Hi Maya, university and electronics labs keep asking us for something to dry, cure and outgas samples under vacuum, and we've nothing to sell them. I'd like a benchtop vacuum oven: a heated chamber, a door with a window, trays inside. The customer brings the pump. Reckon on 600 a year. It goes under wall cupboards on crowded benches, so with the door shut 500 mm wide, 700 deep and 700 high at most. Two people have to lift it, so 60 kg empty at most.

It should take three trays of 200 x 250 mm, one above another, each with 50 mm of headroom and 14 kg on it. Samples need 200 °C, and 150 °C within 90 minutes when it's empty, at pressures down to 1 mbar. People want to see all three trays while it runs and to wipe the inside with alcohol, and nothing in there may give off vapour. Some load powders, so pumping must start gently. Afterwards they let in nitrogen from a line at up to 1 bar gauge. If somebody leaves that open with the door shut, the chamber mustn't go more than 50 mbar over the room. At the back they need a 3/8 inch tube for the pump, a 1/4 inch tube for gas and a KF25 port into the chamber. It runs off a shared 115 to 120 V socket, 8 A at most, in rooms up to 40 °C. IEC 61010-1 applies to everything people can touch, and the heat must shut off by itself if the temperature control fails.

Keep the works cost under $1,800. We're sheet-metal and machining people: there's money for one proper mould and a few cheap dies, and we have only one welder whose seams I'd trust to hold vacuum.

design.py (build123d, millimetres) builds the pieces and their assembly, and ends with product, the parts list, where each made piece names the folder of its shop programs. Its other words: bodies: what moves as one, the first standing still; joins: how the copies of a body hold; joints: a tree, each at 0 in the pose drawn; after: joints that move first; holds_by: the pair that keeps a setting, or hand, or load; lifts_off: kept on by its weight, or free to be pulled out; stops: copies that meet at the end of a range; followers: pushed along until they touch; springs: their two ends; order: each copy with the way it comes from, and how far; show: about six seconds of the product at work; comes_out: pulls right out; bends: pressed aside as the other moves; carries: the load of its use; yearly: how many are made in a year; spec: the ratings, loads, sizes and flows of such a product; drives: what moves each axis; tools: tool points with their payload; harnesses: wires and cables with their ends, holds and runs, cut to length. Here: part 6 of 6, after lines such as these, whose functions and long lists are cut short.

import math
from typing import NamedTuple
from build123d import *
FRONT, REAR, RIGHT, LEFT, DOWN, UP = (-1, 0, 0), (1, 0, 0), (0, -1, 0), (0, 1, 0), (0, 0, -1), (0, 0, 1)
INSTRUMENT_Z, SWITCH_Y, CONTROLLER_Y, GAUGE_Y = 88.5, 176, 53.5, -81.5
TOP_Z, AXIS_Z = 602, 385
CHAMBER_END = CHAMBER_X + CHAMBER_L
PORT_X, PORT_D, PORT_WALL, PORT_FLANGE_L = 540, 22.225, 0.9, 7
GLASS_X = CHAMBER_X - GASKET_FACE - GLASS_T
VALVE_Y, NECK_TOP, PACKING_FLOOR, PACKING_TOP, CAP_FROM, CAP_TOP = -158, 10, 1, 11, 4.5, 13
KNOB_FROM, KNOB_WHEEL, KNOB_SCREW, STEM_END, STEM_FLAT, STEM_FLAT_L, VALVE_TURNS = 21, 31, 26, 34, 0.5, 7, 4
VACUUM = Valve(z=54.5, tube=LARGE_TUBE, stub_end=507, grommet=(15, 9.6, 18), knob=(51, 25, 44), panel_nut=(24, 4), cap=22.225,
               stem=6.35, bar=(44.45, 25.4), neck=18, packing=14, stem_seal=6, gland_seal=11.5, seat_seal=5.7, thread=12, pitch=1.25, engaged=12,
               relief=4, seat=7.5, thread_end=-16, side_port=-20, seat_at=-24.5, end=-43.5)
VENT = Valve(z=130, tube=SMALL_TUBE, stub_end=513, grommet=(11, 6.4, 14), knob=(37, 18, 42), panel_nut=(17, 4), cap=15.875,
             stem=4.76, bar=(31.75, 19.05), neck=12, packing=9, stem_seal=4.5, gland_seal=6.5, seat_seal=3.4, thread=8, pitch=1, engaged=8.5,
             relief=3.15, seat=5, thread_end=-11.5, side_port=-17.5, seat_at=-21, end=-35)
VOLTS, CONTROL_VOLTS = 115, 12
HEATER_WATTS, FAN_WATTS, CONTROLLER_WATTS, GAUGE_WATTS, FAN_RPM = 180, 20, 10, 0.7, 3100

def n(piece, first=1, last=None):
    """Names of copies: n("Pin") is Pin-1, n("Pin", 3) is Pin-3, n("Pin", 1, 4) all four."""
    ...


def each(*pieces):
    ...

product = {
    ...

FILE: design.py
    "spec": {
        "size": [594, 444, 602],
        "grams": 47000,
        "volts": VOLTS, "watts": 760, "range_c": [30, 220], "mbar": 1, "rpm": FAN_RPM,
        "loads": [{"on": "Door glass-1", "newtons": 5300, "way": REAR, "at": [GLASS_X, 0, AXIS_Z]},  # the room's air, at full vacuum
                  *[{"in": copy, "bar": 1} for copy in each("Chamber half", "Back wall", "Manifold", "Vent valve body")]],
        "hot": {copy: 300 for copy in n("Heater", 1, 4)},
        "mates": [["Port flange-1", "KF25 flange", [PORT_X, 0, AXIS_Z], REAR],
                  ["Vacuum stub-1", "weld end 9.53", [VACUUM.stub_end, VALVE_Y, VACUUM.z], REAR],
                  ["Vent stub-1", "weld end 6.35", [VENT.stub_end, VALVE_Y, VENT.z], REAR]],
        "vacuum": n("Chamber half", 1, 2) + n("Tall shelf", 1, 2) + each(
            "Back wall", "Door glass", "Gasket", "Short shelf", "Probe clip", "Probe", "Probe boss", "Port tube", "Port flange", "Port blank", "Riser",
            "Main tube", "Manifold", "Gauge tube", "Vacuum branch", "Vent branch", "Vacuum valve body", "Vent valve body", "Vacuum stub"),
        "flows": [{"of": "air", "bar": 1, "in": [CHAMBER_END + 2, GAUGE_Y, AXIS_Z], "out": [VACUUM.stub_end - 1, VALVE_Y, VACUUM.z],
                   "open": {"vacuum valve": 360 * VALVE_TURNS}, "shut": {"vacuum valve": 0}, "bore": 4},
                  {"of": "air", "bar": 1, "in": [VENT.stub_end - 1, VALVE_Y, VENT.z], "out": [CHAMBER_END + 2, GAUGE_Y, AXIS_Z],
                   "open": {"vent valve": 360 * VALVE_TURNS}, "shut": {"vent valve": 0}}],
    },
}
